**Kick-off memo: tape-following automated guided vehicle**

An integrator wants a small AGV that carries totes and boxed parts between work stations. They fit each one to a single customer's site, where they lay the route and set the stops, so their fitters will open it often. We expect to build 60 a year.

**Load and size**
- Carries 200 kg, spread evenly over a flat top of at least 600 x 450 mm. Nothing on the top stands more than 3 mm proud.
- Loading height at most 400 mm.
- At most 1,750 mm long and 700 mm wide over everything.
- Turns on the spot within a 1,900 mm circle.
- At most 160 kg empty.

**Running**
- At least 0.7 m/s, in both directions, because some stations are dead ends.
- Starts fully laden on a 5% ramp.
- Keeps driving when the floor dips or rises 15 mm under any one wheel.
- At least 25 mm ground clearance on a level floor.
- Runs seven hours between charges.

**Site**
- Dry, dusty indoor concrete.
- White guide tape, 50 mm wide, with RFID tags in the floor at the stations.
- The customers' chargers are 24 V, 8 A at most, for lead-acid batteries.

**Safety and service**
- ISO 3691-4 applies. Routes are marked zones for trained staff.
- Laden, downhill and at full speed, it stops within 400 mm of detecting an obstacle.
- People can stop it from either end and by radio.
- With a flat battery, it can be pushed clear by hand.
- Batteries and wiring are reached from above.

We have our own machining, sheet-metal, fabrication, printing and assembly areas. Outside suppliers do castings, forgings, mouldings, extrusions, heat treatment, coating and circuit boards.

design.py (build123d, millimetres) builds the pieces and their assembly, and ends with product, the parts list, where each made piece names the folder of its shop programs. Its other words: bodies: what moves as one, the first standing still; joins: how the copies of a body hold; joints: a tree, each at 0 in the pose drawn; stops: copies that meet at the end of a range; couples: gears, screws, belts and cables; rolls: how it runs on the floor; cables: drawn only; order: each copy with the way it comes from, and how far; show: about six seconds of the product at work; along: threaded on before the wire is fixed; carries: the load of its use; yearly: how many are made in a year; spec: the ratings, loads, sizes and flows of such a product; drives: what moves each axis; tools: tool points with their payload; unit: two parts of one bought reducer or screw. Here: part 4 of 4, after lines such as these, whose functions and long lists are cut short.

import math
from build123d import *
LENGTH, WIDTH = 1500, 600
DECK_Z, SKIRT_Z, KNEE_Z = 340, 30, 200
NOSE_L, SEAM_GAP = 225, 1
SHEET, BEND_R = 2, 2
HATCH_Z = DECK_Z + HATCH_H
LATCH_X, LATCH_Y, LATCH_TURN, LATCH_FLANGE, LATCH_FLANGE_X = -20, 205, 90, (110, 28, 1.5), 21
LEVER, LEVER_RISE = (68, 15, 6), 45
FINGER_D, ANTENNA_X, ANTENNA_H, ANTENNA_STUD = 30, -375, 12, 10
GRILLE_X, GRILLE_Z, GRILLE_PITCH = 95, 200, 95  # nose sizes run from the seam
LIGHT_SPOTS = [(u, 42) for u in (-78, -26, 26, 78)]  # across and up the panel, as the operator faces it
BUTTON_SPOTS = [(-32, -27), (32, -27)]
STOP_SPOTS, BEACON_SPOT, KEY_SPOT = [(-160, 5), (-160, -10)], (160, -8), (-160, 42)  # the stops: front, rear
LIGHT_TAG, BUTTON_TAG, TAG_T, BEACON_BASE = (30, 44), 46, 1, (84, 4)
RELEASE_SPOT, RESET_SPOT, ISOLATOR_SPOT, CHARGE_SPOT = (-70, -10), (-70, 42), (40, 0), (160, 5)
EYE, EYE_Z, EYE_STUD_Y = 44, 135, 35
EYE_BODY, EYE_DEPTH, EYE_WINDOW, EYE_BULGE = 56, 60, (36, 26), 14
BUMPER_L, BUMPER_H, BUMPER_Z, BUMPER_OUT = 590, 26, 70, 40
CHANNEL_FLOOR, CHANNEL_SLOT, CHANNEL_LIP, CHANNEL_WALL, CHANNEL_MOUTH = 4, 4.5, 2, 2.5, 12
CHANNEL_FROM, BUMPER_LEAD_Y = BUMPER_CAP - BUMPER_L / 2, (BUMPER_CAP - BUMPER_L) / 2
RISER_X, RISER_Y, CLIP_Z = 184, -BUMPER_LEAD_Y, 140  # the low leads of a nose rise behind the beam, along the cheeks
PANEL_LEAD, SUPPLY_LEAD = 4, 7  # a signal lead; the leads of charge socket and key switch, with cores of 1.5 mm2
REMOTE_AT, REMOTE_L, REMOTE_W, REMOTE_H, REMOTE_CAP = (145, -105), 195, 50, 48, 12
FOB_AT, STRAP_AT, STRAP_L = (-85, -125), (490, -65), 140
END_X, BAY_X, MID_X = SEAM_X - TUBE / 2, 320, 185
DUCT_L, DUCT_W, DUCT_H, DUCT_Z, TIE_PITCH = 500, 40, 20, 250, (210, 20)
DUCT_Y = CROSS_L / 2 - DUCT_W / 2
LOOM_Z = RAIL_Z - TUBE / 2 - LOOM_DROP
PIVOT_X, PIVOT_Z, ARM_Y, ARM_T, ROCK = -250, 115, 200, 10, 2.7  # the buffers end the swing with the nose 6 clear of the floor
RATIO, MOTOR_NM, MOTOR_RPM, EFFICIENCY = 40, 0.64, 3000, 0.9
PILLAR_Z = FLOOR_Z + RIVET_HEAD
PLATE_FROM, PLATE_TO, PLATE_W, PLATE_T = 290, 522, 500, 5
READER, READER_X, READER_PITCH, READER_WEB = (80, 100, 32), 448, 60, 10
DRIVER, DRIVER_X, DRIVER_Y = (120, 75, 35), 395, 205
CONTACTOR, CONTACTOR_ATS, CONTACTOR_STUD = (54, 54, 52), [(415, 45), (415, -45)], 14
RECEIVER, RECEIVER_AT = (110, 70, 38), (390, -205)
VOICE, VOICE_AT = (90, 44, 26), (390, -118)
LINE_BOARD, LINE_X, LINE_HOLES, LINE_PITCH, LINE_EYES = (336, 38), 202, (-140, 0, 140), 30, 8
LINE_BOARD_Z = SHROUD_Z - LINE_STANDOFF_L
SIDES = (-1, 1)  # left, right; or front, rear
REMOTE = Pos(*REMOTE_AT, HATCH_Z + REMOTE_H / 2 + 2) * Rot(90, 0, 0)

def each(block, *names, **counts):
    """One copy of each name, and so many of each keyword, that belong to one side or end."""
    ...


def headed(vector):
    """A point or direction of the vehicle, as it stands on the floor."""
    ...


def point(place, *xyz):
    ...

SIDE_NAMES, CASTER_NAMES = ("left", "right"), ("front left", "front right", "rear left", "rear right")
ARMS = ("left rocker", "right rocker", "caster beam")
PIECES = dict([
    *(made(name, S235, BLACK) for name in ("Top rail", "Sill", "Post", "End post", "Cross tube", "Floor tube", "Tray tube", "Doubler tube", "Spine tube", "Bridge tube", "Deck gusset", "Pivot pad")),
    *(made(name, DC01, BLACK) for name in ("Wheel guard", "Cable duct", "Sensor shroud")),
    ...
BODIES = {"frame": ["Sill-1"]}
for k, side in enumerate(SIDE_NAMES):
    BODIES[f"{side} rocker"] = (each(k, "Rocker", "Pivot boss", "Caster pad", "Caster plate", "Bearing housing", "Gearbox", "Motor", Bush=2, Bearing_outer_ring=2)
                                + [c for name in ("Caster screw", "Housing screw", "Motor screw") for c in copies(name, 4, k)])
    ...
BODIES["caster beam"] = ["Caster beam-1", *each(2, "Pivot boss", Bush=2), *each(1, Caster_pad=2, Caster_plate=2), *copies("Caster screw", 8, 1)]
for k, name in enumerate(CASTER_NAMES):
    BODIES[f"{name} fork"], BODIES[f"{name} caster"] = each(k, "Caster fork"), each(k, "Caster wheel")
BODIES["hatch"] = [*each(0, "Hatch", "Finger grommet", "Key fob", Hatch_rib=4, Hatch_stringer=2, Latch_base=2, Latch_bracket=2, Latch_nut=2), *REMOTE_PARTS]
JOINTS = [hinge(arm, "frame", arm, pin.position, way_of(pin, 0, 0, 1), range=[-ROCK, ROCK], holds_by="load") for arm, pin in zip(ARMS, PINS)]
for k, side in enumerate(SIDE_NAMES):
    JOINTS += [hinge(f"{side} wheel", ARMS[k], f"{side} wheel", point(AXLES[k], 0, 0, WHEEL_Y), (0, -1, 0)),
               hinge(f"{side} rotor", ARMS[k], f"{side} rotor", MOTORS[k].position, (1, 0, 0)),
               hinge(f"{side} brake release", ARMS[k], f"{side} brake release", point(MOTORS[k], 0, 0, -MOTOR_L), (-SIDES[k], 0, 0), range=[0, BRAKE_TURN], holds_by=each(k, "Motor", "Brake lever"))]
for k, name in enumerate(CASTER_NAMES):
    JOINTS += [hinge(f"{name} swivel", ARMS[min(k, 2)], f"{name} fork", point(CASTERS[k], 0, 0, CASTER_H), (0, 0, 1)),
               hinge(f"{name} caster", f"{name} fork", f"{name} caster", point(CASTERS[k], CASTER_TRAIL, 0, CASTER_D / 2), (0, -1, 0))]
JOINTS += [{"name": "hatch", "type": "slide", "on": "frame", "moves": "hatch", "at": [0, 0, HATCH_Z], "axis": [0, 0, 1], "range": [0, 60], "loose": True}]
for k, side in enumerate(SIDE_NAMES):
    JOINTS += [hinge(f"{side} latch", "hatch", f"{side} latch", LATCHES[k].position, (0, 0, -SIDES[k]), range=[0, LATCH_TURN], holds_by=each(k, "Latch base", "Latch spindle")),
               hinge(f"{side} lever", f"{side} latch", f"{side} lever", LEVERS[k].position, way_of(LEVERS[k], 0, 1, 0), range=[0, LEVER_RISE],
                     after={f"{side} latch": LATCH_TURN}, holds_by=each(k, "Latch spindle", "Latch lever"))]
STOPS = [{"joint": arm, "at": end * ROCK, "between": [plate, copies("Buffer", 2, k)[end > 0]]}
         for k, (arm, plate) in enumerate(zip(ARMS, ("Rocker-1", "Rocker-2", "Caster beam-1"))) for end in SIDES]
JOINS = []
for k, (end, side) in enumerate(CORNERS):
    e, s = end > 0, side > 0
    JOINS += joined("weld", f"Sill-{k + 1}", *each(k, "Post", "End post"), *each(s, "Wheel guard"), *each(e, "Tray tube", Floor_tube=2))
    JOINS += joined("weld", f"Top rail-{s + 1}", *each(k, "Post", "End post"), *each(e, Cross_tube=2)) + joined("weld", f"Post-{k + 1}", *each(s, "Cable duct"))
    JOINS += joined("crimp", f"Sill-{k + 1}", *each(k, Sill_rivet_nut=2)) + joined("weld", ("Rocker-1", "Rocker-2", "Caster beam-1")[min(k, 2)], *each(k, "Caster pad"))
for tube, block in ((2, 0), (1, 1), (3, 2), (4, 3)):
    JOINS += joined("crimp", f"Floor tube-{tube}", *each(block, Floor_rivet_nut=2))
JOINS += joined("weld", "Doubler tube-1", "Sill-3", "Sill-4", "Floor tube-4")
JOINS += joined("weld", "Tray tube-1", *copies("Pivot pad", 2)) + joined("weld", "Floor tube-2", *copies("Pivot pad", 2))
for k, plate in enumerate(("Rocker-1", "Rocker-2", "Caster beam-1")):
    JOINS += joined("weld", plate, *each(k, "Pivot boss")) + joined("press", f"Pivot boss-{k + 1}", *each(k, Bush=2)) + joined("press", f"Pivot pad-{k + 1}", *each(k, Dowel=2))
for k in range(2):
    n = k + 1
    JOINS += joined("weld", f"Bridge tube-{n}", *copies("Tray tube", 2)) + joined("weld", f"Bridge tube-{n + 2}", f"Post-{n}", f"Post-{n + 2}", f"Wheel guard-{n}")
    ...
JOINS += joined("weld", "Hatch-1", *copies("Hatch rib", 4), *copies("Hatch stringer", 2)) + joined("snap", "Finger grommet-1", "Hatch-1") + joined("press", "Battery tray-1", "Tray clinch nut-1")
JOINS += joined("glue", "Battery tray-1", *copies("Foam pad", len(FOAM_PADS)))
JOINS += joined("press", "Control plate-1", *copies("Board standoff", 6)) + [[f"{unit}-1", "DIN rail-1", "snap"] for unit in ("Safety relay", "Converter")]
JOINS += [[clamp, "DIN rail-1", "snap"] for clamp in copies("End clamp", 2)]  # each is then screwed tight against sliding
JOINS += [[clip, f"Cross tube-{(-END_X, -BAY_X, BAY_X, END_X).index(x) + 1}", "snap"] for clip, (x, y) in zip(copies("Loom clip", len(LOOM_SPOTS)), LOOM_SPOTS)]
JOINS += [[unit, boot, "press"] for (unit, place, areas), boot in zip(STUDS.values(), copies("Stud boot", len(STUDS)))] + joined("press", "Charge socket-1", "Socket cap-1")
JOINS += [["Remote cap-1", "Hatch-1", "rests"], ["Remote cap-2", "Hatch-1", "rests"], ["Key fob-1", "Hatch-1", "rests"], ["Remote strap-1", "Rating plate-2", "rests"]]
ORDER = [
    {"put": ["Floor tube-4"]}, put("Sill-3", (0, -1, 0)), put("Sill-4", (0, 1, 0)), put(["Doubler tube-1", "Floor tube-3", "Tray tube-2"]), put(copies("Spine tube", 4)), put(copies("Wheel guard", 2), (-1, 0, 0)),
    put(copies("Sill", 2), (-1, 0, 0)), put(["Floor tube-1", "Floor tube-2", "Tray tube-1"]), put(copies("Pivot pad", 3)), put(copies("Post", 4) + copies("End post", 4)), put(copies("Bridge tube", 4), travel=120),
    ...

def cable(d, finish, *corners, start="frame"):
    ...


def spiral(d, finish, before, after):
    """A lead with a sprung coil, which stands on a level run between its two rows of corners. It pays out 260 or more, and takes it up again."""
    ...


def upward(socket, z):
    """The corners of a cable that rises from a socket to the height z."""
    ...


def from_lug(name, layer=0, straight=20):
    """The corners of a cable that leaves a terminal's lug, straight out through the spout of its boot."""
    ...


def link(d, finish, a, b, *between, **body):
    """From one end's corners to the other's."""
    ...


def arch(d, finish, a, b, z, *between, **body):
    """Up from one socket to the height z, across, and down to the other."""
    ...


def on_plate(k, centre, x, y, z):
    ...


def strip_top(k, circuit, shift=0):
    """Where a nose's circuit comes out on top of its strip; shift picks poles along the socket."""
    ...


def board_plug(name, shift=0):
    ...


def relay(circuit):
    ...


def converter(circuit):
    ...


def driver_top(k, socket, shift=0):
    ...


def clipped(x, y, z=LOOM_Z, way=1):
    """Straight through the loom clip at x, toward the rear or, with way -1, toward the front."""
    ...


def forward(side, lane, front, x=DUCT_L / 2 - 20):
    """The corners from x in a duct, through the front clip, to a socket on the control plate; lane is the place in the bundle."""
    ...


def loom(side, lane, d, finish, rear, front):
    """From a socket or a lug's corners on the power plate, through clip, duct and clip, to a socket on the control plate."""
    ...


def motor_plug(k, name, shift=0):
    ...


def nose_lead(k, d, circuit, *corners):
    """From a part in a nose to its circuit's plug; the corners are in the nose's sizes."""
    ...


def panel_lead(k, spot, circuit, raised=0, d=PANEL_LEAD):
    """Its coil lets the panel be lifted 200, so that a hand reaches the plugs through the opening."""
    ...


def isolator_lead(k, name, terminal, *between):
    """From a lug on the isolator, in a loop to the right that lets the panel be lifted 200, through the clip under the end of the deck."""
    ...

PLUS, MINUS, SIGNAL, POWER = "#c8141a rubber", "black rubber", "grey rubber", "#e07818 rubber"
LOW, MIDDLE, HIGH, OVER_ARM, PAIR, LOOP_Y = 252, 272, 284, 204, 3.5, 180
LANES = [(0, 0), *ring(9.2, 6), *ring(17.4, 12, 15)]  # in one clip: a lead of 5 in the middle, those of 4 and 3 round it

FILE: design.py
# Rails
#   Battery 24 V, 38 Ah: main fuse 40 A, then the isolator on the rear panel, 10 mm2. Drivers and converter cut off at 21 V.
#   Charge, 8 A at most: socket, 1.5 mm2, charge fuse 10 A, 6 mm2 to the point between main fuse and isolator. The plug bridges the third pole to plus, which bars driving.
#   Drive 24 V, 22 A rated, 66 A for a second: after the isolator, contactors 1 and 2 in series, 6 mm2 to each servo driver (12 A, 35 A peak).
#   Logic 24 V, 2.5 A: after the isolator, logic fuse 5 A, key switch, converter, 1.5 mm2. With the key off nothing draws current. 5 V, 0.5 A: on the control board.
#   Common: a link of 1.5 mm2 ties the converter's output 0 V to its input minus. The charge inhibit, 1.5 mm2, returns through it, and encoders and drivers share their reference.
# The safety relay: 27 of its 32 inputs, 6 of its 8 safe outputs and 7 of its 8 signal outputs are used
#   In, two channels each: both stop buttons, both edges, the radio receiver's stop relays, the brake release button.
#   In, one channel each: both scanners' stop, slow and fault lines, both mirror contacts, both brake levers' switches, the charge inhibit, the reset button,
#   and the board's pulsed alive line and its forward and reverse requests (both for a turn on the spot).
#   Speed monitor: the sine and cosine of both motors' encoders, which it also feeds. They give it speed, direction and bend.
#   Safe outputs: each contactor's coil, the two channels of the drivers' safe torque off, and each brake, 0.3 A. Nothing else feeds a brake.
#   Signal outputs: three lines that pick both scanners' field set; slow front, slow rear, charger and safe to the board.
# Stops
#   Latched, with torque off, brakes closed and contactors out: a stop button, the radio's stop, either edge whichever way it runs, a scanner's fault, a brake lever,
#   a lost alive pulse, a speed over its limit, or motion against the request. The blue reset button on the rear panel only arms it again;
#   the start button or the remote then starts it, after a warning tone, once the stop field is clear.
#   Not latched, with torque off and brakes closed: a scanner's stop field. 2 s after it clears, the vehicle sounds and goes on by itself; until then it may only back away, at creep.
#   Brake release button: pressed or stuck, it bars driving. The relay opens the brakes for it only from rest, with the key on, torque off and no stop button pressed,
#   for 30 s at most, and closes them again over 0.3 m/s. With no battery, the hand levers serve, reached from the sides.
# Fields and speeds, picked from the encoders: straight, left bend and right bend each way, and turning on the spot
#   Straight, 0.79 m/s: the stop field is 700 wide and 500 long. Laden and 5% downhill, the vehicle runs 120 in the 0.15 s until the brakes hold and 160 more on them.
#   In bends under 3 m radius and on the spot, 0.3 m/s at the corners: a stop of 70. There both scanners watch, the trailing one for the tail's swing.
#   Creep, 0.1 m/s, to which the slow field, 1,500 long, ramps it down: a stop of 18, within the 26 that the edge gives before anything hard meets.
#   At higher speeds the edge only trips the stop, so the route is kept free of what lies below the scanner.
#   A scanner this small has no safety rating: the route is a marked zone for trained staff, with 500 clear on each side.
# Loads and inputs
#   Motors: each driver's motor socket, orange cable. Brakes and their levers' switches: the relay, a black lead each. Encoders: a split lead each, to driver and relay.
#   Drivers: RS-485 from the board's bus plug. Line sensors: its lines plug. Pilot lights and beacon: its lamps plug.
#   Start and halt buttons, and the relay's signals: its controls plug. Marker reader, radio receiver, voice module: a bus plug each.
#   Loudspeakers: voice module. Fans: converter.
CABLES = [
    link(6, PLUS, from_lug("link plus", straight=25), from_lug("link minus", straight=25)), link(6, PLUS, from_lug("battery plus", straight=52), from_lug("fuse in", straight=22)),
    link(6, MINUS, from_lug("battery minus", straight=72), from_lug("bus in", straight=16), (285, 35, 246)),
    isolator_lead(0, "isolator in", from_lug("fuse out", 1), (440, 5, LOOM_Z + 12), (365, -10, LOOM_Z + 12)), isolator_lead(1, "isolator out", from_lug("K1 in", 1, 14)),
    link(6, PLUS, from_lug("K1 out"), from_lug("K2 in")),
    link(5, PLUS, from_lug("K2 out", 0), upward(driver_top(0, "plus"), MIDDLE), (374, -110, 256)),
    link(5, PLUS, from_lug("K2 out", 1, 32), upward(driver_top(1, "plus"), 280), (362, -10, 280), (362, 110, 280)),
    *(link(5, MINUS, from_lug(f"bus {name}", 0, 40), upward(driver_top(k, "minus"), 260)) for k, name in enumerate(SIDE_NAMES)),
    link(5, PLUS, from_lug("fuse out", 0), from_lug("charge in")), link(3, PLUS, from_lug("charge out", straight=12), upward(strip_top(1, "charge", -8), 236), (335, 100, 240)),
    link(3, MINUS, from_lug("bus right", 1, 12), upward(strip_top(1, "charge"), 253), (365, 92, 250), (420, 108, 253)),
    link(5, PLUS, from_lug("K1 in", 0, 18), from_lug("logic in"), (454, 94, 256), (340, 94, 260)),
    link(3, PLUS, from_lug("logic out", straight=14), upward(strip_top(1, "key", -7), MIDDLE - 2), (340, 0, MIDDLE - 2), (445, 0, MIDDLE - 2)),
    *(arch(4, SIGNAL, driver_top(0, socket, 3), driver_top(1, socket, 3), z, *((457, side * 160, z) for side in SIDES)) for socket, z in (("safety", LOW - 11), ("bus", LOW - 4))),
    arch(3, SIGNAL, strip_top(1, "left grille", 6), strip_top(1, "right grille"), LOW, *((484, side * 120, LOW) for side in SIDES)),
    *(loom(-1, lane, *lead) for lane, lead in zip(LANES[2:], [
        *((4, SIGNAL, strip_top(1, circuit), relay(f"rear {circuit}")) for circuit in ("stop", "edge", "scanner", "buttons")), (4, SIGNAL, strip_top(1, "charge", 8), relay("inhibit")),
        *((4, SIGNAL, on_plate(1, centre, 18, 0, CONTACTOR[2]), relay(f"contactor {k + 1}")) for k, centre in enumerate(CONTACTOR_ATS)),
        (3, PLUS, strip_top(1, "key"), converter("plus")), (3, MINUS, from_lug("bus left", 1, 28), converter("minus")), (3, SIGNAL, strip_top(1, "left grille", -6), converter("fans"))])),
    *(loom(1, lane, *lead) for lane, lead in zip(LANES[2::2], [
        (4, SIGNAL, driver_top(1, "bus", -3), board_plug("bus")), (4, SIGNAL, driver_top(1, "safety", -3), relay("drivers")), (5, SIGNAL, strip_top(1, "line"), board_plug("lines", -5))])),
    arch(4, SIGNAL, converter("board"), board_plug("supply"), HIGH), arch(4, SIGNAL, converter("relay"), relay("supply"), HIGH + 4),
    arch(3, MINUS, converter("common"), converter("minus") + Vector(0, PAIR, 0), MIDDLE),
    *(arch(4, SIGNAL, strip_top(0, circuit), relay(f"front {circuit}"), HIGH + 5 * k) for k, circuit in enumerate(("scanner", "edge", "stop"))),
    arch(5, SIGNAL, relay("board"), board_plug("controls", 7), HIGH + 4),
    arch(4, SIGNAL, on_plate(0, RECEIVER_AT, 35, 15, RECEIVER[2]), relay("radio stop"), LOOM_Z + 10),
    *(arch(4, SIGNAL, strip_top(0, circuit, -6), board_plug(name, shift), LOW + 5 * k) for k, (circuit, name, shift) in enumerate((
        ("buttons", "controls", -7), ("lamps", "lamps", -4), ("beacon", "lamps", 4), ("line", "lines", 5)))),
    *(arch(3, SIGNAL, on_plate(0, VOICE_AT, 30, 10 * side, VOICE[2]), strip_top(0, f"{name} grille"), MIDDLE + 4) for side, name in zip(SIDES, SIDE_NAMES)),
    arch(4, SIGNAL, on_plate(0, VOICE_AT, -30, 0, VOICE[2]), board_plug("voice"), LOW), arch(4, SIGNAL, on_plate(0, RECEIVER_AT, -40, 15, RECEIVER[2]), board_plug("radio"), MIDDLE),
    cable(4, SIGNAL, board_plug("reader"), board_plug("reader") + Vector(0, 0, 35), (20 - PLATE_FROM, board_plug("reader").Y, board_plug("reader").Z + 35), (20 - PLATE_FROM, 0, 120), (25 - READER_X, 0, 120), (25 - READER_X, 0, PILLAR_Z)),
    # The antenna's coil lets the cover be lifted clear of the frame before its lead is unplugged.
    spiral(3, MINUS, [*upward(Vector(ANTENNA_X, 0, DECK_Z - ANTENNA_STUD), 304), (ANTENNA_X - 60, 50, 304)], upward(on_plate(0, RECEIVER_AT, 10, 0, RECEIVER[2]), MIDDLE + 8)[::-1]),
    *(panel_lead(0, spot, "lamps", TAG_T) for spot in LIGHT_SPOTS), *(panel_lead(0, spot, "buttons", TAG_T) for spot in BUTTON_SPOTS), panel_lead(0, BEACON_SPOT, "beacon"),
    panel_lead(1, KEY_SPOT, "key", d=SUPPLY_LEAD), panel_lead(1, RELEASE_SPOT, "buttons"), panel_lead(1, RESET_SPOT, "buttons"), panel_lead(1, CHARGE_SPOT, "charge", d=SUPPLY_LEAD),
]
for k, side in enumerate(SIDES):
    grille_back, line_z, riser_top = WIDTH / 2 - SHEET - (38, 25)[k], LINE_BOARD_Z - 5, CLIP_Z + 25
    CABLES += [
        # Up to clip or duct, the motor's cables hang in a free bend that takes the rocker's swing.
        *(arch(d, finish, motor_plug(k, plug, shift), driver_top(k, socket), z, *clipped(BAY_X, side * DRIVER_Y, z), start=ARMS[k])
          for d, finish, plug, shift, socket, z in ((7, POWER, "power", 0, "motor", LOOM_Z + PAIR), (5, SIGNAL, "encoder", -3, "encoder", LOOM_Z - PAIR))),
        *(cable(d, finish, *upward(motor_plug(k, plug, shift), z), (x, side * (DUCT_Y - DUCT_W / 2), z), *forward(side, lane, relay(f"{SIDE_NAMES[k]} {plug}"), x - 50), start=ARMS[k])
          for d, finish, plug, shift, x, z, lane in ((5, SIGNAL, "encoder", 3, 170, 282, LANES[0]), (4, MINUS, "brake", 0, 140, 277, LANES[1]))),
        panel_lead(k, STOP_SPOTS[k], "stop"),
        nose_lead(k, 4, "scanner", (NOSE_L - EYE_DEPTH, 0, EYE_Z + 15), (NOSE_L - EYE_DEPTH - 16, 0, EYE_Z + 15), (NOSE_L - EYE_DEPTH - 16, 0, OVER_ARM), (50, 0, OVER_ARM)),
        nose_lead(k, 5, "line", (LINE_X, LINE_BOARD[0] / 2, line_z), (LINE_X, ARM_Y, line_z), (RISER_X, RISER_Y, line_z), (RISER_X, RISER_Y, riser_top), (140, 120, OVER_ARM), (50, 90, OVER_ARM)),
        nose_lead(k, 4, "edge", (NOSE_L + SHEET, BUMPER_LEAD_Y, BUMPER_Z), (RISER_X, -RISER_Y, BUMPER_Z), (RISER_X, -RISER_Y, riser_top), (140, -160, OVER_ARM), (50, -90, OVER_ARM)),
        *(nose_lead(k, 3, f"{name} grille", (GRILLE_X - 10, s * grille_back, GRILLE_Z + 14), (GRILLE_X - 10, s * (grille_back - 20), GRILLE_Z + 14), (45, s * 160, GRILLE_Z + 20)) for s, name in zip(SIDES, SIDE_NAMES)),
    ]
REMOTE_END = REMOTE_L / 2 + REMOTE_CAP
CORDS = [
    {"d": 2, "finish": "black fabric", "through": [["hatch", headed(p), headed((-1, 0, 0))] for p in (point(REMOTE, -REMOTE_END, 0, 0), (FOB_AT[0] + 18, FOB_AT[1], HATCH_Z + 13))]},
    {"d": 2, "finish": "black fabric", "through": [[body, headed(p), headed((1, 0, 0))] for body, p in (("hatch", point(REMOTE, REMOTE_END, 0, 0)), ("frame", (STRAP_AT[0] - STRAP_L / 2, STRAP_AT[1], DECK_Z + 7)))]},
]

RATED = round(MOTOR_NM * RATIO * EFFICIENCY)
product = {
    "name": "Tape-following automated guided vehicle (AGV), 200 kg",
    "yearly": 60,
    "pieces": PIECES,
    "bodies": BODIES,
    "joins": JOINS,
    "joints": JOINTS,
    "stops": STOPS,
    "couples": [{"follows": f"{side} rotor", "drive": f"{side} wheel", "ratio": RATIO, "between": each(k, "Gearbox input", "Gearbox output"), "unit": True} for k, side in enumerate(SIDE_NAMES)],
    "drives": [{"joint": f"{side} wheel", "by": each(k, "Motor", "Motor rotor"), "rated": RATED, "peak": 3 * RATED, "speed": 6 * MOTOR_RPM / RATIO, "brake": True} for k, side in enumerate(SIDE_NAMES)],
    "rolls": {"along": headed((-1, 0, 0)), "wheels": [*([f"{side} wheel", f"Tyre-{k + 1}"] for k, side in enumerate(SIDE_NAMES)), *([f"{name} caster", f"Caster wheel-{k + 1}"] for k, name in enumerate(CASTER_NAMES))]},
    "tools": [{"on": "Hatch-1", "at": headed((0, FINGER_D, HATCH_Z)), "payload_kg": 200}],  # spread over the hatch, with its centre near the middle
    "carries": [{"on": ["Hatch-1"], "newtons": 2000}],
    "cables": CABLES + CORDS,
    "order": ORDER,
    "show": [
        {"light": True, "seconds": 0.3},
        {"move": {"left latch": LATCH_TURN, "right latch": LATCH_TURN}, "seconds": 0.6},
        {"move": {"left lever": LEVER_RISE, "right lever": LEVER_RISE}, "seconds": 0.4},
        {"move": {"roll": 900}, "seconds": 2},
        {"move": {f"{name} swivel": 180 for name in CASTER_NAMES}, "seconds": 0.7},
        {"move": {"roll": 0}, "seconds": 2},
    ],
    "spec": {"grams": 130000, "size": [LENGTH + 2 * BUMPER_OUT, WIDTH, None], "volts": 24, "watts": 100, "run_hours": 7,
             "loads": [{"on": "Bumper channel-1", "newtons": 900, "way": headed((1, 0, 0)), "at": headed((-LENGTH / 2 - CHANNEL_FLOOR, 0, BUMPER_Z))}]},  # the push at which the tyres slide, laden
}
